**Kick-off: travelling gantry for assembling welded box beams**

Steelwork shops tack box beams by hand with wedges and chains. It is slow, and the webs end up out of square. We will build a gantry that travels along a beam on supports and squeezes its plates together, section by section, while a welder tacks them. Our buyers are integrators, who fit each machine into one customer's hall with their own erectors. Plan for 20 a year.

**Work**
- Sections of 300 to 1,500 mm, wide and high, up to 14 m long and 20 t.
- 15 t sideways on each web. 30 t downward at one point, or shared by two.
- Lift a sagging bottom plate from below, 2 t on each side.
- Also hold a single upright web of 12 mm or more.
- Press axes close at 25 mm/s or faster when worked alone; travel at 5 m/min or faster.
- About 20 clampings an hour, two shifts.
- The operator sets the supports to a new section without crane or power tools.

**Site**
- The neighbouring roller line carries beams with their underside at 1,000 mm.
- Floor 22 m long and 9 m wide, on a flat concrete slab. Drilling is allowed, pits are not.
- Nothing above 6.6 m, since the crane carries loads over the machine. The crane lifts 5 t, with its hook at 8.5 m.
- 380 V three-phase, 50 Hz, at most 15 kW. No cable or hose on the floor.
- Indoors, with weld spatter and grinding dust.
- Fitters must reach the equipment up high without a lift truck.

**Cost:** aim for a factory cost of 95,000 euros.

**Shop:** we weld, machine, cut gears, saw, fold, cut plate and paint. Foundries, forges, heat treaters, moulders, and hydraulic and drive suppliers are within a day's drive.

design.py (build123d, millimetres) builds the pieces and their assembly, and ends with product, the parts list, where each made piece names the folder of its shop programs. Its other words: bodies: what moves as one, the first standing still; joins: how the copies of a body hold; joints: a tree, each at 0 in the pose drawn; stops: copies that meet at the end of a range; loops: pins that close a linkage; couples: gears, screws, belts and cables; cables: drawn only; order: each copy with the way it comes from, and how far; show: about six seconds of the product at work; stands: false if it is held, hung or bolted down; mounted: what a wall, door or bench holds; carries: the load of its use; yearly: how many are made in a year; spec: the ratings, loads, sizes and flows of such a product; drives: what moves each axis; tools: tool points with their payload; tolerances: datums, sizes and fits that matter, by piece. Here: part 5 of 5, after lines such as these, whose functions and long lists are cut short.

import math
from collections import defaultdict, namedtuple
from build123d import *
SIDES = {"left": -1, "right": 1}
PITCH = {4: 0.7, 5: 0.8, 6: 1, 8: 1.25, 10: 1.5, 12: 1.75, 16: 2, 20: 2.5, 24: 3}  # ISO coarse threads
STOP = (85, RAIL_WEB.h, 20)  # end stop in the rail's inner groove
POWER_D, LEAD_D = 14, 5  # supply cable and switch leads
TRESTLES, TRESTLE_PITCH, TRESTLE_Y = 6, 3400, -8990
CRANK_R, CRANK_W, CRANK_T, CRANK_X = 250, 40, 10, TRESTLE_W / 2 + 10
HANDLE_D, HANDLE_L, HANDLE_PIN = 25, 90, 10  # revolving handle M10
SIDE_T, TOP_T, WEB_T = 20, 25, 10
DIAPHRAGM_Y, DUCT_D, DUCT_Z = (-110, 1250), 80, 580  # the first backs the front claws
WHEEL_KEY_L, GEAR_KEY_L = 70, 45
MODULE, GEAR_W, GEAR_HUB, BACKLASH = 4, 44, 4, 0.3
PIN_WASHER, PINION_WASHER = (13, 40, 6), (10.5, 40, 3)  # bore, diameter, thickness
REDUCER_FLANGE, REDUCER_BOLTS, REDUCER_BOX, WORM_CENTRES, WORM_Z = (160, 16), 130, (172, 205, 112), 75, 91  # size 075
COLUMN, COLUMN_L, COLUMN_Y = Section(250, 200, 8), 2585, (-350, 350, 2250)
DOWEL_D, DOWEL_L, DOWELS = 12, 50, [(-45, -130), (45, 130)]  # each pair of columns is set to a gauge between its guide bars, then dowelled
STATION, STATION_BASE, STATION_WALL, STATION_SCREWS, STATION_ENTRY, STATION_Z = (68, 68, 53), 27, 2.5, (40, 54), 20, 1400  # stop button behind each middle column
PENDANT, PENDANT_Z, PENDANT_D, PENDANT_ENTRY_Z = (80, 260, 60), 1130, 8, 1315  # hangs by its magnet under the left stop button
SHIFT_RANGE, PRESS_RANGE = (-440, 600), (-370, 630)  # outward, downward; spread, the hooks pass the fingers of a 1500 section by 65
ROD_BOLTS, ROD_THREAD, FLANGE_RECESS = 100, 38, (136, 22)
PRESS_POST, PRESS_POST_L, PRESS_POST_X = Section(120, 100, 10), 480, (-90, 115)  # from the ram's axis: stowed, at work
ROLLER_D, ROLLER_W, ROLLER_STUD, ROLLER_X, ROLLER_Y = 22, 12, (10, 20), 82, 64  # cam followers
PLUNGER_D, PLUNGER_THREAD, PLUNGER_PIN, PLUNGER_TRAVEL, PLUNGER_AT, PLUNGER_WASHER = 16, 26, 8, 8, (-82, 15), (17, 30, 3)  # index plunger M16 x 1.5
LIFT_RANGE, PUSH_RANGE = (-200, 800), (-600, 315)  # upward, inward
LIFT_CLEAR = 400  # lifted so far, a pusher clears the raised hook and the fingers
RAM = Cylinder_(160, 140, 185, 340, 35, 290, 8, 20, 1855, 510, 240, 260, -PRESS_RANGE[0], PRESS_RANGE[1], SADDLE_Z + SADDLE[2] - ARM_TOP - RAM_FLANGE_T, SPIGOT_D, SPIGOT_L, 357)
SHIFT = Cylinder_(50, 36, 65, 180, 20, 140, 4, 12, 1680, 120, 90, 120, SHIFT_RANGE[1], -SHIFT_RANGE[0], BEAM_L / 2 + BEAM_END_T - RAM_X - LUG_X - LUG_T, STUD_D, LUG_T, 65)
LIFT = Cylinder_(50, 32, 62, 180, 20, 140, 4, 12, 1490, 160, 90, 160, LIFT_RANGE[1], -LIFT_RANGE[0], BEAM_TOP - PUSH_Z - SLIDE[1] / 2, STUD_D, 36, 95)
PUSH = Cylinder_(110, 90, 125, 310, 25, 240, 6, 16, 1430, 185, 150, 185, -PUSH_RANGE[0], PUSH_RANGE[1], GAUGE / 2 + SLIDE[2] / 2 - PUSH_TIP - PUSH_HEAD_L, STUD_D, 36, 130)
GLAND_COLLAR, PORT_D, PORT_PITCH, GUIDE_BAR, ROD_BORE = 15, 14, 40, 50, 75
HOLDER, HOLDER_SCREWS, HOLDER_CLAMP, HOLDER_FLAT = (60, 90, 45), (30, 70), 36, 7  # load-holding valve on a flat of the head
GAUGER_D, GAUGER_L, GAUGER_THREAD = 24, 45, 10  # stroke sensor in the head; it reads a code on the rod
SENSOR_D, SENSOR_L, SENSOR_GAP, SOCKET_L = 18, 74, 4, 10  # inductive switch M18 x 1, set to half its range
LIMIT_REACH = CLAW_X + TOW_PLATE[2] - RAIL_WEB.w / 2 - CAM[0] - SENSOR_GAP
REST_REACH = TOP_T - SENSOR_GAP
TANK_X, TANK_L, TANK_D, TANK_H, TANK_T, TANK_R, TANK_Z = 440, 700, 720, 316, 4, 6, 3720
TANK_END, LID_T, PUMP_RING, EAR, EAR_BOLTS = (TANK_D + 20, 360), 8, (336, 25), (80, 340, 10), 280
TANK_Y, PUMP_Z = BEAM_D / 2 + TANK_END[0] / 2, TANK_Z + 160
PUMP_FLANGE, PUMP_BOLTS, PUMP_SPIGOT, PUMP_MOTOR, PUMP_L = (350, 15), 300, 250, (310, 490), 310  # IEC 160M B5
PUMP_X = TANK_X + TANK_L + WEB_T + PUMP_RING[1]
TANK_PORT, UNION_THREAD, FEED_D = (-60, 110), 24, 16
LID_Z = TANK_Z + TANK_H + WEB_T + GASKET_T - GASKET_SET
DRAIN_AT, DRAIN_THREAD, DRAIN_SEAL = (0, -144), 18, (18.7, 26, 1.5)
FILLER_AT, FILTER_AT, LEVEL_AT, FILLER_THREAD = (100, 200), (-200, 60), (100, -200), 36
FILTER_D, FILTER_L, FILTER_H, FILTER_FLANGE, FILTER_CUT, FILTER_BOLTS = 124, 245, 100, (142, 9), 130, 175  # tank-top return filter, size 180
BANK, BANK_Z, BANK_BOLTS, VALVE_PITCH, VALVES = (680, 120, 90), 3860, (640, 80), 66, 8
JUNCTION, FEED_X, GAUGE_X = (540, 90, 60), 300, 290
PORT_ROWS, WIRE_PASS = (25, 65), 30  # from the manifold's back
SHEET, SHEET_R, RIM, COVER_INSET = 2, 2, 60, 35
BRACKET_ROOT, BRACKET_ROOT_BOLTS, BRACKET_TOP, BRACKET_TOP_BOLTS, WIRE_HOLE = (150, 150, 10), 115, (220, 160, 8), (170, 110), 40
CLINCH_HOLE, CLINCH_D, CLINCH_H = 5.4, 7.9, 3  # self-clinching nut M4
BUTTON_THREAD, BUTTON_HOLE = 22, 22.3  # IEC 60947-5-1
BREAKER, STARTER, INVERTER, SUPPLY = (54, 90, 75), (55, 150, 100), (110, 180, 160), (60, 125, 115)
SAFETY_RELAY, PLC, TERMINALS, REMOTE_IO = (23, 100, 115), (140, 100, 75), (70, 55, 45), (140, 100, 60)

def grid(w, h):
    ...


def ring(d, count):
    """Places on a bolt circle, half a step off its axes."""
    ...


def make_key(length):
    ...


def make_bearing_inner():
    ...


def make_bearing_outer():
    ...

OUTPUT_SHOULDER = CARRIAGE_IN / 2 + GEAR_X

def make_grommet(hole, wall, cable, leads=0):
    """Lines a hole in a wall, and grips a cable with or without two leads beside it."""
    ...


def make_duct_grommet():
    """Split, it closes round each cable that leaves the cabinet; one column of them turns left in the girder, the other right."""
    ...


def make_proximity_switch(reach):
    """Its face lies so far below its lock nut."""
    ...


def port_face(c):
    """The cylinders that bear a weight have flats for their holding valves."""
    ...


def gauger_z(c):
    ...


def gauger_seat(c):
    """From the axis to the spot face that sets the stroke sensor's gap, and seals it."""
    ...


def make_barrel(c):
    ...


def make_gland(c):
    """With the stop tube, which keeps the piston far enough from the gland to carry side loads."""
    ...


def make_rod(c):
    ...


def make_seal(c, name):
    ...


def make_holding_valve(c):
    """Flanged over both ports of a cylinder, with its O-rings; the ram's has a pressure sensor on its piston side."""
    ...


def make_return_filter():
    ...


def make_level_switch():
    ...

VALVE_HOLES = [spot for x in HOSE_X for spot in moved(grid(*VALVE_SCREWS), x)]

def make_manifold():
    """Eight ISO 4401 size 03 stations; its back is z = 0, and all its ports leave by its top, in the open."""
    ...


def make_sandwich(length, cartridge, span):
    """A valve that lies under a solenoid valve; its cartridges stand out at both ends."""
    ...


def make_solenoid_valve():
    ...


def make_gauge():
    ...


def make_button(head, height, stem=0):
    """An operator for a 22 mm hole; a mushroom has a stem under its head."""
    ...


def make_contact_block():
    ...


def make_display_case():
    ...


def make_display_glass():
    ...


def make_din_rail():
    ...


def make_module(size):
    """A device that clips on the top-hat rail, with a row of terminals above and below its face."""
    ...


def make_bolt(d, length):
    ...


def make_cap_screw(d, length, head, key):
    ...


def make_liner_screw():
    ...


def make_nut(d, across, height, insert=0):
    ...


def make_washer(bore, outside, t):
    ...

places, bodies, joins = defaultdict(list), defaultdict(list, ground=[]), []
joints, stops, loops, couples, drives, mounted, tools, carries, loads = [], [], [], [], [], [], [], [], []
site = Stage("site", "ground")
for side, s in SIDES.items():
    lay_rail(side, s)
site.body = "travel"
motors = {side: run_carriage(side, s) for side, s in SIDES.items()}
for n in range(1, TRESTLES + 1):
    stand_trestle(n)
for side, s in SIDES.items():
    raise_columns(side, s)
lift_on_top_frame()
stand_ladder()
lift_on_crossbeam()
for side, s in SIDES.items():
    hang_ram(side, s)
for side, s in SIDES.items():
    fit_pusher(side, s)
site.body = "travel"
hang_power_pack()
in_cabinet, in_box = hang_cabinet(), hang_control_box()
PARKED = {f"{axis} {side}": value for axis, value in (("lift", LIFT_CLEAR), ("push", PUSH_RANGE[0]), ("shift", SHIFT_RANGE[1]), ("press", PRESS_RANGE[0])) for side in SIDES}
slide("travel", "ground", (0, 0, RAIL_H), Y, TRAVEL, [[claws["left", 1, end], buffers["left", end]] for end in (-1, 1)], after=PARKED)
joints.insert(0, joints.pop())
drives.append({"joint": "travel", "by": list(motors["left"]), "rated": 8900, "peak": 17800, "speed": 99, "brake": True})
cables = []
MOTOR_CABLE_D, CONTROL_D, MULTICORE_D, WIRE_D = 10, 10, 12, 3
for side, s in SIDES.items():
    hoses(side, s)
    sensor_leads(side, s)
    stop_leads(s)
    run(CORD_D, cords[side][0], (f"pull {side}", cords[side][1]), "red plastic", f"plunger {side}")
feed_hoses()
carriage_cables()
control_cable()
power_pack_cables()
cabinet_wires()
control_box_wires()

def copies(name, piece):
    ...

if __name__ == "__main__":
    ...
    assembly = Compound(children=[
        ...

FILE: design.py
        *copies("Return filter", make_return_filter()),  # Return filter
        *copies("Level switch", make_level_switch()),  # Level switch
        *copies("Manifold", make_manifold()),  # Manifold
        *copies("Solenoid valve", make_solenoid_valve()),  # Solenoid valve
        *copies("Gauge", make_gauge()),  # Gauge
        *copies("Display case", make_display_case()),  # Display case
        *copies("Display glass", make_display_glass()),  # Display glass
        *copies("Liner screw", make_liner_screw()),  # Liner screw
        *copies("Limit switch", make_proximity_switch(LIMIT_REACH)),  # Limit switch
        *copies("Rest switch", make_proximity_switch(REST_REACH)),  # Rest switch
        *copies("Station button", make_button(40, 39, 20)),  # Station button
        *copies("Supply grommet", make_grommet(WIRE_HOLE, SIDE_T, POWER_D, LEAD_D)),  # Supply grommet
        *copies("Duct grommet", make_duct_grommet()),  # Duct grommet
        *copies("Pump grommet", make_grommet(WIRE_PASS, WEB_T, POWER_D)),  # Pump grommet
        *copies("Lead grommet", make_grommet(WIRE_PASS, WEB_T, LEAD_D)),  # Lead grommet
        *copies("Box grommet", make_grommet(WIRE_HOLE, SHEET + BRACKET_TOP[2], CONTROL_D)),  # Box grommet
        *copies("Pendant grommet", make_grommet(STATION_ENTRY, COLUMN.wall, PENDANT_D)),  # Pendant grommet
        *copies("Check valve", make_sandwich(90, 20, 110)),  # Check valve
        *copies("Counterbalance valve", make_holding_valve(RAM)),  # Counterbalance valve
        *copies("Lift holding valve", make_holding_valve(LIFT)),  # Lift holding valve
        *copies("Throttle valve", make_sandwich(80, 16, 160)),  # Throttle valve
        *copies("Flow regulator", make_sandwich(90, 22, 190)),  # Flow regulator
        *copies("Wheel key", make_key(WHEEL_KEY_L)),  # Wheel key
        *copies("Gear key", make_key(GEAR_KEY_L)),  # Gear key
        *copies("Bearing inner ring", make_bearing_inner()),  # Bearing inner ring
        *copies("Bearing outer ring", make_bearing_outer()),  # Bearing outer ring
        *copies("Ram barrel", make_barrel(RAM)),  # Ram barrel
        *copies("Ram gland", make_gland(RAM)),  # Ram gland
        *copies("Ram rod", make_rod(RAM)),  # Ram rod
        *copies("Ram wiper", make_seal(RAM, "wiper")),  # Ram wiper
        *copies("Ram rod seal", make_seal(RAM, "rod seal")),  # Ram rod seal
        *copies("Ram piston seal", make_seal(RAM, "piston seal")),  # Ram piston seal
        *copies("Ram wear band", make_seal(RAM, "wear band")),  # Ram wear band
        *copies("Shift barrel", make_barrel(SHIFT)),  # Shift barrel
        *copies("Shift gland", make_gland(SHIFT)),  # Shift gland
        *copies("Shift rod", make_rod(SHIFT)),  # Shift rod
        *copies("Shift wiper", make_seal(SHIFT, "wiper")),  # Shift wiper
        *copies("Shift rod seal", make_seal(SHIFT, "rod seal")),  # Shift rod seal
        *copies("Shift piston seal", make_seal(SHIFT, "piston seal")),  # Shift piston seal
        *copies("Shift wear band", make_seal(SHIFT, "wear band")),  # Shift wear band
        *copies("Lift barrel", make_barrel(LIFT)),  # Lift barrel
        *copies("Lift gland", make_gland(LIFT)),  # Lift gland
        *copies("Lift rod", make_rod(LIFT)),  # Lift rod
        *copies("Lift wiper", make_seal(LIFT, "wiper")),  # Lift wiper
        *copies("Lift rod seal", make_seal(LIFT, "rod seal")),  # Lift rod seal
        *copies("Lift piston seal", make_seal(LIFT, "piston seal")),  # Lift piston seal
        *copies("Lift wear band", make_seal(LIFT, "wear band")),  # Lift wear band
        *copies("Push barrel", make_barrel(PUSH)),  # Push barrel
        *copies("Push gland", make_gland(PUSH)),  # Push gland
        *copies("Push rod", make_rod(PUSH)),  # Push rod
        *copies("Push wiper", make_seal(PUSH, "wiper")),  # Push wiper
        *copies("Push rod seal", make_seal(PUSH, "rod seal")),  # Push rod seal
        *copies("Push piston seal", make_seal(PUSH, "piston seal")),  # Push piston seal
        *copies("Push wear band", make_seal(PUSH, "wear band")),  # Push wear band
        *copies("Stop contacts", make_contact_block()),  # Stop contacts
        *copies("Start contacts", make_contact_block()),  # Start contacts
        *copies("Potentiometer", make_contact_block()),  # Potentiometer
        *copies("Jog contacts", make_contact_block()),  # Jog contacts
        *copies("Emergency stop", make_button(60, 39, 20)),  # Emergency stop
        *copies("Start button", make_button(44, 30, 14)),  # Start button
        *copies("Speed knob", make_button(36, 28, 4)),  # Speed knob
        *copies("Jog button", make_button(29.5, 11)),  # Jog button
        *copies("Top-hat rail", make_din_rail()),  # Top-hat rail
        *copies("Main switch", make_module(BREAKER)),  # Main switch
        *copies("Branch breaker", make_module(BREAKER)),  # Branch breaker
        *copies("Pump starter", make_module(STARTER)),  # Pump starter
        *copies("Inverter", make_module(INVERTER)),  # Inverter
        *copies("Power supply", make_module(SUPPLY)),  # Power supply
        *copies("Safety relay", make_module(SAFETY_RELAY)),  # Safety relay
        *copies("Controller", make_module(PLC)),  # Controller
        *copies("Terminals", make_module(TERMINALS)),  # Terminals
        *copies("Remote inputs", make_module(REMOTE_IO)),  # Remote inputs
        *copies("Bolt M8x10", make_bolt(8, 10)),  # Bolt M8x10
        *copies("Bolt M8x16", make_bolt(8, 16)),  # Bolt M8x16
        *copies("Bolt M8x20", make_bolt(8, 20)),  # Bolt M8x20
        *copies("Bolt M8x40", make_bolt(8, 40)),  # Bolt M8x40
        *copies("Bolt M10x20", make_bolt(10, 20)),  # Bolt M10x20
        *copies("Bolt M10x25", make_bolt(10, 25)),  # Bolt M10x25
        *copies("Bolt M10x35", make_bolt(10, 35)),  # Bolt M10x35
        *copies("Bolt M10x100", make_bolt(10, 100)),  # Bolt M10x100
        *copies("Bolt M12x25", make_bolt(12, 25)),  # Bolt M12x25
        *copies("Bolt M12x40", make_bolt(12, 40)),  # Bolt M12x40
        *copies("Bolt M16x40", make_bolt(16, 40)),  # Bolt M16x40
        *copies("Bolt M16x50", make_bolt(16, 50)),  # Bolt M16x50
        *copies("Bolt M16x60", make_bolt(16, 60)),  # Bolt M16x60
        *copies("Bolt M16x100", make_bolt(16, 100)),  # Bolt M16x100
        *copies("Bolt M16x110", make_bolt(16, 110)),  # Bolt M16x110
        *copies("Bolt M20x50", make_bolt(20, 50)),  # Bolt M20x50
        *copies("Bolt M20x60", make_bolt(20, 60)),  # Bolt M20x60
        *copies("Ram screw", make_cap_screw(20, 140, 30, 17)),  # Ram screw
        *copies("Flange screw", make_cap_screw(20, 70, 30, 17)),  # Flange screw
        *copies("Arm screw", make_cap_screw(16, 80, 24, 14)),  # Arm screw
        *copies("Valve screw", make_cap_screw(5, 120, 8.5, 4)),  # Valve screw
        *copies("Short valve screw", make_cap_screw(5, 80, 8.5, 4)),  # Short valve screw
        *copies("Holder screw", make_cap_screw(6, 45, 10, 5)),  # Holder screw
        *copies("Earth screw", make_cap_screw(5, 12, 8.5, 4)),  # Earth screw
        *copies("Rail screw", make_cap_screw(4, 6, 7, 3)),  # Rail screw
        *copies("Display screw", make_cap_screw(4, 12, 7, 3)),  # Display screw
        *copies("Panel screw", make_cap_screw(4, 10, 7, 3)),  # Panel screw
        *copies("Crank nut", make_nut(12, 18, 10.8, 3.6)),  # Crank nut
        *copies("Earth nut", make_nut(5, 8, 4.7)),  # Earth nut
        *copies("Switch nut", make_nut(BUTTON_THREAD, 30, 6)),  # Switch nut
        *copies("Plunger washer", make_washer(*PLUNGER_WASHER)),  # Plunger washer
        *copies("Drain seal", make_washer(*DRAIN_SEAL)),  # Drain seal
        *copies("Pin washer", make_washer(*PIN_WASHER)),  # Pin washer
        *copies("Pinion washer", make_washer(*PINION_WASHER)),  # Pinion washer
    ])

S235, S355, DC01, C45, CRMO, BRONZE = "mild steel S235", "structural steel S355", "steel DC01", "steel C45", "alloy steel 42CrMo4", "phosphor bronze"
BLACK, RED, GREY, MID_GREY, RAIL_GREY, STEEL = "#242426 paint", "#d80f28 paint", "#c9c9c9 paint", "#8c8c8c paint", "#3c3c3e paint", "steel"

GEARMOTOR = "worm gearbox motor with brake, size 075, 60 : 1, 0.75 kW 1400 rpm 380 V, thermal switch, solid shaft 28"
CONDUCTOR = "enclosed conductor rail, 4 poles, 60 A, 17 m, with end feed and collector"
SPINDLE = "lead screw Tr36 x 6, right and left hand, ends machined, with two square bronze nuts"
BEARING = "sealed spherical roller bearing BS2-2212-2RS, 60 x 110 x 34"
PUMP_DRIVE = "three-phase motor IEC 160M B5, 11 kW 380 V 1460 rpm"
PUMP = "gear pump 25 cm3, 35 l/min at 160 bar, with bell housing and strainer"
SPEED_DISPLAY = "panel speed display 170 x 80, 24 V"
STOP_STATION = "emergency stop button in a box of 68 x 68 with back entry, 2 NC 10 A"
PLUNGER = "sprung index plunger with knob, M16 x 1.5, pin 8"
FOLLOWER = "stud cam follower 22 x 12, sealed, M10"
HANDLE = "revolving handle 25 x 90, stud M10"
GATE = "self-closing safety gate for an opening of 455, with weld-on spring hinge"
DOOR_HANDLE = "padlockable door handle 64 x 64 for a main switch, with shaft 6 x 6 and nut M22 x 1.5"


def made(material, finish, *names):
    return {name: {"folder": name.lower().replace(" ", "_"), "material": material, "finish": finish} for name in names}


def bought(name, material, finish, grams=None, *threads):
    return {"bought": name, "material": material, "finish": finish, **({"grams": grams} if grams else {}), **({"threads": list(threads)} if threads else {})}


def thread(male, d, start, end, pitch=None):
    return {"male": male, "d": d, "pitch": pitch or PITCH[d], "from": list(start), "to": list(end)}


def cylinder_parts(name, c, more=""):
    unit = f"hydraulic cylinder {c.bore}/{c.rod} x {c.inward + c.outward}, head flange, stop tube, coded rod, 210 bar{more}"
    mouth = (c.bore, (0, 0, GLAND_COLLAR - c.nose), (0, 0, GLAND_COLLAR - c.nose + c.bore / 2), 2)
    seats = [thread(False, PORT_D, (0, -gauger_seat(c), gauger_z(c)), (0, GAUGER_THREAD + 2 - gauger_seat(c), gauger_z(c)), 1.5)]
    seats += [thread(False, 6, (e * port_face(c), u, v - c.port), (e * (port_face(c) - 12), u, v - c.port)) for e in (-1, 1) for u, v in grid(*HOLDER_SCREWS) if c in (RAM, LIFT)]
    end = [thread(True, c.stud, (0, 0, -c.reach), (0, 0, -c.reach - c.stud_l))] if c is not RAM else [thread(False, 20, (u, v, -c.reach), (u, v, ROD_THREAD - c.reach)) for u, v in ring(ROD_BOLTS, 8)]
    return {f"{name} barrel": bought(unit, "steel", RED, None, thread(False, *mouth), *seats), f"{name} gland": bought(unit, "steel", RED, None, thread(True, *mouth)),
            f"{name} rod": bought(unit, "steel, hard chromed", "chrome", None, *end),
            f"{name} wiper": bought(unit, "TPU", "black rubber"), f"{name} rod seal": bought(unit, "TPU", "blue plastic"),
            f"{name} piston seal": bought(unit, "TPU", "blue plastic"), f"{name} wear band": bought(unit, "phenolic laminate", "brown plastic")}


def operator(head, block, name, finish):
    """A panel device: its head passes through the panel, and screws into the collar of its block."""
    return {head: bought(name, "PA6", finish, 20, thread(True, BUTTON_THREAD, (0, 0, 0), (0, 0, -16), 1.5)),
            block: bought(name, "PA6", "grey plastic", 30, thread(False, BUTTON_THREAD, (0, 0, 0), (0, 0, -15), 1.5))}


def both(**values):
    return {f"{axis} {side}": value for axis, value in values.items() for side in SIDES}


product = {
    "name": "Box-beam assembly gantry",
    "yearly": 20,
    "pieces": {
        **made(S355, RAIL_GREY, "Rail foot", "Rail web", "Rail head"),
        **made(S235, RAIL_GREY, "Rail end", "Rail stop", "Limit cam"),
        **made(S355, BLACK, "Middle tube", "Side tube", "End tube", "End tube cap", "Edge bar", "Work bar", "Carriage top", "Motor side", "Gear side", "Supply side", "Carriage diaphragm",
               "Carriage end", "Claw block", "Claw", "Claw lip", "Drive housing", "Idle housing", "Column", "Desk column", "Stop column", "Pendant column", "Column flange",
               "Column rib", "Guide bar", "Front side beam", "Rear side beam", "Ladder side beam", "Side beam cap", "Column pad", "Beam seat", "Front web", "Rear web",
               "Front inner web", "Rear inner web", "Top chord", "Bottom chord", "Girder diaphragm", "Beam end", "Lift bridge", "Slide web", "Outer gib", "Inner gib"),
        **made(S355, RED, "Track", "Saddle plate", "Saddle body", "Saddle keeper", "Saddle lug", "Ram flange", "Arm outer plate", "Arm inner plate", "Arm back strip",
               "Arm face strip", "Arm cap", "Hook plate", "Hook wall", "Hook rib", "Runner rail", "Runner", "Press post", "Post flange", "Post extension", "Post shoe",
               "Counter flange"),
        **made(S235, BLACK, "Trestle ledge", "Trestle leg", "Trestle foot", "Cross gusset", "Side gusset", "Work bar cap", "Crank", "Hatch cover", "Rail sweeper",
               "Extension rest", "Guide shim", "Float shim", "Tow plate", "Deck beam", "Deck joist", "Deck bearer", "Ladder stile", "Ladder rung", "Ladder stay", "Cage hoop", "Cage strap", "Landing",
               "Hose ledge", "Tank shell", "Tank end", "Pump plate", "Pump ring", "Tank rim", "Tank lid", "Tank ear"),
        **made(S235, RED, "End block", "Finger", "Finger cheek", "Post handle"),
        **made("rubber NBR", "black rubber", "Tank gasket"),
        **made(CRMO, STEEL, "Wheel", "Axle", "Axle gear", "Idler gear", "Pinion", "Idler pin"),
        **made(C45, STEEL, "Axle spacer"),
        **made(BRONZE, "bronze", "Liner"),
        **made(DC01, STEEL, "Liner shim"),
        **made(S235, MID_GREY, "Deck plate", "Handrail post", "Rear handrail", "Side handrail", "Gate handrail", "Front handrail", "Rear knee rail", "Side knee rail", "Gate knee rail",
               "Bracket root", "Bracket arm", "Bracket post", "Bracket cap", "Bracket top"),
        **made(C45, "chrome", "Push head"),
        **made(DC01, GREY, "Control box body", "Control box back", "Control panel"),
        **made(DC01, BLACK, "Cabinet body", "Cabinet back", "Cabinet cover"),
        **made(S235, RED, "Nut seat"),
        **cylinder_parts("Ram", RAM, ", cap port G1/2, non-rotating, keyed rod end"), **cylinder_parts("Shift", SHIFT), **cylinder_parts("Lift", LIFT), **cylinder_parts("Push", PUSH, ", cap port G1/2"),
        "Gearmotor case": bought(GEARMOTOR, "aluminium", "grey paint", 4500, *[thread(False, 10, (u, v, 0), (u, v, REDUCER_FLANGE[1])) for u, v in ring(REDUCER_BOLTS, 4)]),
        "Gearmotor stator": bought(GEARMOTOR, "aluminium", "grey paint", 7000),
        "Gearmotor brake": bought(GEARMOTOR, "steel", "black paint", 3000),
        "Gearmotor rotor": bought(GEARMOTOR, "steel", STEEL, 4000),
        "Gearmotor output": bought(GEARMOTOR, "steel", "bronze", 4000, thread(False, 10, (0, 0, OUTPUT_SHOULDER + GEAR_W - 1), (0, 0, OUTPUT_SHOULDER + GEAR_W - 23))),
        "Bearing inner ring": bought(BEARING, "bearing steel", STEEL, 750),
        "Bearing outer ring": bought(BEARING, "bearing steel", STEEL, 550),
        "Idler bush": bought("sintered bronze bush 30 x 38 x 55", "sintered bronze", "bronze"),
        "Wheel key": bought("parallel key DIN6885 A 18 x 11 x 70", C45, STEEL),
        "Gear key": bought("parallel key DIN6885 A 18 x 11 x 45", C45, STEEL),
        "Buffer": bought("rubber buffer 40 x 30, stud M8", "rubber", "black rubber", 60, thread(True, 8, (0, 0, 0), (0, 0, -STOP[2]))),
        "Conductor housing": bought(CONDUCTOR, "PVC", "dark grey plastic", 25000),
        "Conductor bar": bought(CONDUCTOR, "copper", "copper"),
        "Collector": bought(CONDUCTOR, "PA6", "black plastic", 700),
        **{f"{name} switch": bought(f"inductive proximity switch M18 x 1, 24 V, 8 mm, flush, {contact}, M12 socket", "brass", "nickel", 70, thread(True, SENSOR_D, (0, 0, 0), (0, 0, -reach), 1))
           for name, contact, reach in (("Limit", "NC", LIMIT_REACH), ("Rest", "NO", REST_REACH))},
        "Station base": bought(STOP_STATION, "ABS", "grey plastic", 71),
        "Station lid": bought(STOP_STATION, "ABS", "yellow plastic", 40),
        "Station button": bought(STOP_STATION, "PA6", "red plastic", 28),
        "Plunger body": bought(PLUNGER, "steel", "zinc steel", 35, thread(True, PLUNGER_D, (0, 0, 0), (0, 0, -PLUNGER_THREAD), 1.5)),
        "Plunger pin": bought(PLUNGER, "steel", "blackened steel", 35),
        "Pull knob": bought("ball knob 25 for a pull cord", "PA6", "red plastic"),
        "Knob screw": bought("star knob 60 with stud M12 x 30", "PA6", "black plastic", 80, thread(True, 12, (0, 0, 0), (0, 0, -30))),
        "Roller stud": bought(FOLLOWER, "bearing steel", STEEL, 22, thread(True, ROLLER_STUD[0], (0, 0, 0), (0, 0, -ROLLER_STUD[1]))),
        "Roller": bought(FOLLOWER, "bearing steel", STEEL, 24),
        "Handle pin": bought(HANDLE, "steel", "zinc steel", 65, thread(True, HANDLE_PIN, (0, 0, 0), (0, 0, -CRANK_T))),
        "Crank handle": bought(HANDLE, "PA6", "black plastic", 40),
        "Gate hinge": bought(GATE, "steel", MID_GREY, 1600),
        "Gate": bought(GATE, "steel", MID_GREY, 3800),
        "Pendant": bought("pendant station 24 V with stop button (2 NC), axis selector, speed knob, two buttons and holding magnet, CAN bus", "ABS", "yellow plastic", 650),
        "Switch handle": bought(DOOR_HANDLE, "PA6", "red plastic", 130, thread(True, BUTTON_THREAD, (0, 0, 0), (0, 0, -12), 1.5)),
        "Switch nut": bought(DOOR_HANDLE, "PA6", "black plastic", None, thread(False, BUTTON_THREAD, (0, 0, 0), (0, 0, 6), 1.5)),
        "Grease nipple": bought("grease nipple DIN71412 A M8", "steel", "zinc steel", 5, thread(True, 8, (0, 0, 0), (0, 0, -5.5))),
        "Stroke sensor": bought("absolute stroke sensor for a coded rod, M14 x 1.5 with seal, 350 bar, probe 10 x 24, gap 1, 24 V, CAN bus in and out", "stainless steel", "stainless steel", 120,
                                thread(True, PORT_D, (0, 0, 0), (0, 0, -GAUGER_THREAD), 1.5)),
        "Spindle": bought(SPINDLE, C45, "blackened steel", None, thread(True, 12, (0, 0, CRANK_X + CRANK_T - 1), (0, 0, CRANK_X + CRANK_T + 16))),
        "Spindle nut": bought(SPINDLE, "bronze", "bronze"),
        "Spindle bush": bought("flanged composite bush 25 x 28 x 16.5, flange 35", "mild steel strip with sintered bronze and PTFE lining", "tin-plated steel"),
        "Friction ring": bought("rubber washer 25 x 40 x 12, 50 Shore A", "rubber NBR", "black rubber"),
        **{f"{name} grommet": bought(f"rubber cable grommet for a {hole} mm hole, {cable}", "rubber NBR", "black rubber") for name, hole, cable in
           (("Supply", WIRE_HOLE, "three cables"), ("Duct", DUCT_D, "split, fourteen cables"), ("Pump", WIRE_PASS, f"cable {POWER_D}"), ("Box", WIRE_HOLE, f"cable {CONTROL_D}"),
            ("Lead", WIRE_PASS, f"cable {LEAD_D}"), ("Pendant", STATION_ENTRY, f"cable {PENDANT_D}"))},
        "Clinch nut": bought("self-clinching nut M4, knurled", "steel", "zinc steel", None, thread(False, 4, (0, 0, CLINCH_H), (0, 0, -0.7 * SHEET))),
        "Tube plug": bought("ribbed tube plug 30 x 30", "LDPE", "grey plastic"),
        "Pump motor": bought(PUMP_DRIVE, "aluminium", "black paint", 55000),
        "Pump rotor": bought(PUMP_DRIVE, "steel", STEEL, 30000),
        "Coupling": bought("flexible jaw coupling, bores 42 and 22, keyed", "aluminium", "aluminium", 1200),
        "Pump shaft": bought(PUMP, "steel", STEEL, 1000),
        "Pump": bought(PUMP, "aluminium", "aluminium", 9000),
        "Pump seal": {"bought": "ORING 260x5", "material": "rubber NBR"},
        "Tank union": bought("bulkhead union for 16 mm tube, M24 x 1.5, with captive seal", "steel", "zinc steel", 150, thread(True, UNION_THREAD, (0, 0, 0), (0, 0, -14), 1.5)),
        "Drain plug": bought("screw plug DIN908 M18x1.5, steel, hexagon socket 8", "steel", "zinc steel", 32, thread(True, DRAIN_THREAD, (0, 0, 0), (0, 0, -12), 1.5)),
        "Drain seal": bought("bonded seal M18, 18.7 x 26 x 1.5, nitrile, 400 bar", "steel", "zinc steel"),
        "Filler": bought("filler breather M36 x 1.5", "PA6", "black plastic", 120, thread(True, FILLER_THREAD, (0, 0, 0), (0, 0, -14), 1.5)),
        "Return filter": bought("tank-top return filter 180 L/min, G1 1/4, 10 micron, with its seal", "aluminium", "black paint", 2500),
        "Level switch": bought("oil level float switch M18 x 1, 24 V", "brass", "brass", 120, thread(True, SENSOR_D, (0, 0, 0), (0, 0, -12), 1)),
        "Manifold": bought("bar manifold ISO 4401-03, 8 stations, 315 bar, top ports (return G1, four cap ends G1/2), with proportional relief valve (0 to 160 bar), pressure switch and junction box", "steel", "blackened steel", 48000,
                           thread(False, PORT_D, (-GAUGE_X, 0, BANK[2]), (-GAUGE_X, 0, BANK[2] - 12), 1.5), *[thread(False, 5, (u, v, BANK[2]), (u, v, BANK[2] - 12)) for u, v in VALVE_HOLES]),
        "Check valve": bought("sandwich twin pilot check valve ISO 4401-03", "steel", "blackened steel", 1000),
        "Counterbalance valve": bought("flanged twin counterbalance valve 60 l/min, 350 bar, cap port G1/2, with port relief and CAN bus pressure sensor", "steel", "zinc steel", 2000),
        "Lift holding valve": bought("flanged twin counterbalance valve 40 l/min, 350 bar", "steel", "zinc steel", 1800),
        "Throttle valve": bought("sandwich twin throttle check valve ISO 4401-03, meter-in", "steel", "blackened steel", 900),
        "Flow regulator": bought("sandwich flow control valve ISO 4401-03, meter-in: throttle in A, pressure-compensated regulator fixed at 8 l/min in B (rod end), reverse checks 60 l/min",
                                 "steel", "blackened steel", 1500),
        "Solenoid valve": bought("solenoid valve 4/3 ISO 4401-03, 60 l/min, 24 V 30 W", "cast iron", "#2a5f8f paint", 1900),
        "Gauge": bought("pressure gauge 63 mm, 250 bar, M14 x 1.5", "stainless steel", "stainless steel", 200, thread(True, PORT_D, (0, 0, 0), (0, 0, -10), 1.5)),
        **operator("Emergency stop", "Stop contacts", "emergency stop button 22 mm, 60 mm head, twist release, 2 NC 10 A", "red plastic"),
        **operator("Start button", "Start contacts", "mushroom push button 22 mm, momentary, 1 NO 10 A", "green plastic"),
        **operator("Speed knob", "Potentiometer", "panel potentiometer 22 mm, 5 kOhm", "light grey plastic"),
        **operator("Jog button", "Jog contacts", "push button 22 mm, momentary, flush, 1 NO 10 A", "black plastic"),
        "Display case": bought(SPEED_DISPLAY, "ABS", "black plastic", 250),
        "Display glass": bought(SPEED_DISPLAY, "acrylic", "#8f948f plastic", 20),
        "Top-hat rail": bought("top-hat rail EN 60715, 35 x 7.5 x 620", "steel", "zinc steel"),
        "Main switch": bought("main switch and circuit breaker, 3 poles, 40 A", "PA6", "light grey plastic", 450),
        "Branch breaker": bought("circuit breaker, 3 poles, 10 A", "PA6", "light grey plastic", 350),
        "Earth tag": bought("ring terminal M5, 6 mm2", "copper", "tin"),
        "Pump starter": bought("contactor with overload relay, 11 kW 25 A, coil 24 V", "PA6", "dark grey plastic", 800),
        "Inverter": bought("frequency inverter 2.2 kW 380 V 5.5 A, with its own fan, safe torque off and brake output", "PC-ABS", "dark grey plastic", 1800),
        "Power supply": bought("rail power supply 380 V to 24 V 10 A", "aluminium", "aluminium", 1000),
        "Safety relay": bought("safety relay 24 V, two channels", "PA6", "yellow plastic", 200),
        "Controller": bought("compact PLC 24 V, 16 inputs, 24 outputs of 2 A, one with current control, CAN bus", "PC-ABS", "grey plastic", 550),
        "Remote inputs": bought("remote input module 24 V, 24 inputs, one analogue", "PC-ABS", "grey plastic", 300),
        "Terminals": bought("rail terminal block set with earth terminal, 41 A", "PA6", "grey plastic", 200),
        **{name: {"bought": name.replace("Bolt", "ISO4017")} for name in places if name.startswith("Bolt")},
        "Ram screw": {"bought": "ISO4762 M20x140"}, "Arm screw": {"bought": "ISO4762 M16x80"}, "Panel screw": {"bought": "ISO4762 M4x10"},
        "Liner screw": {"bought": "ISO10642 M8x20"}, "Valve screw": {"bought": "ISO4762 M5x120"}, "Crank nut": {"bought": "ISO7040 M12"},
        "Flange screw": {"bought": "ISO4762 M20x70"}, "Short valve screw": {"bought": "ISO4762 M5x80"}, "Holder screw": {"bought": "ISO4762 M6x45"},
        "Dowel": {"bought": f"ISO2338 {DOWEL_D}x{DOWEL_L}"},
        "Rail screw": {"bought": "ISO4762 M4x6"}, "Display screw": {"bought": "ISO4762 M4x12"}, "Plunger washer": {"bought": "ISO7089 M16"},
        "Earth screw": {"bought": "ISO4762 M5x12"}, "Earth stud": {"bought": "STUD M5x12"}, "Earth nut": {"bought": "ISO4032 M5"},
        "Pin washer": bought("heavy washer 13 x 40 x 6", "steel", "zinc steel"),
        "Pinion washer": bought("shaft end washer 10.5 x 40 x 3", "steel", "zinc steel"),
    },
    "bodies": dict(bodies),
    "joins": joins,
    "joints": joints,
    "stops": stops,
    "loops": loops,
    "couples": couples,
    "drives": drives,
    "tools": tools,
    "cables": cables,
    "order": site.steps,
    "stands": False,
    "mounted": mounted,
    "carries": carries,
    "tolerances": {"together": [["Carriage top", "Column flange"], ["Column flange", "Column pad"]]},  # the dowel holes are reamed through both plates once the columns are set
    "show": [{"move": both(push=PUSH_RANGE[0], press=400), "seconds": 0.6},
             {"move": both(press=PRESS_RANGE[1], plunger=PLUNGER_TRAVEL), "seconds": 0.3},
             {"move": both(post=PRESS_POST_X[1] - PRESS_POST_X[0]), "seconds": 0.4},
             {"move": both(plunger=0, press=0, lift=LIFT_CLEAR), "seconds": 0.6},
             {"move": PARKED, "seconds": 0.6},
             {"move": {"travel": -2 * TRESTLE_PITCH, "centring 1": -360 * 47}, "seconds": 1.6},
             {"move": both(lift=0, press=150), "seconds": 0.7},
             {"move": both(shift=-365, push=100), "seconds": 1},
             {"move": both(press=304), "seconds": 0.6}],
    "spec": {"grams": (8800 + TRESTLES * 900 + 2 * 4100) * 1000, "volts": 380, "watts": 13000, "loads": loads,
             # The oil crosses the tank from the return filter to the pump's strainer; elsewhere it runs in bought units and lines.
             "flows": [{"of": "oil", "bar": 0, "in": [TANK_X + TANK_L / 2 + FILTER_AT[0], TANK_Y + FILTER_AT[1], LID_Z - FILTER_L - 20], "out": [PUMP_X - PUMP_L - 180, TANK_Y, PUMP_Z - 80], "bore": 25}]},
}
product["pieces"]["Tank lid"]["threads"] = [thread(False, FILLER_THREAD, (*FILLER_AT, 0), (*FILLER_AT, LID_T), 1.5)]
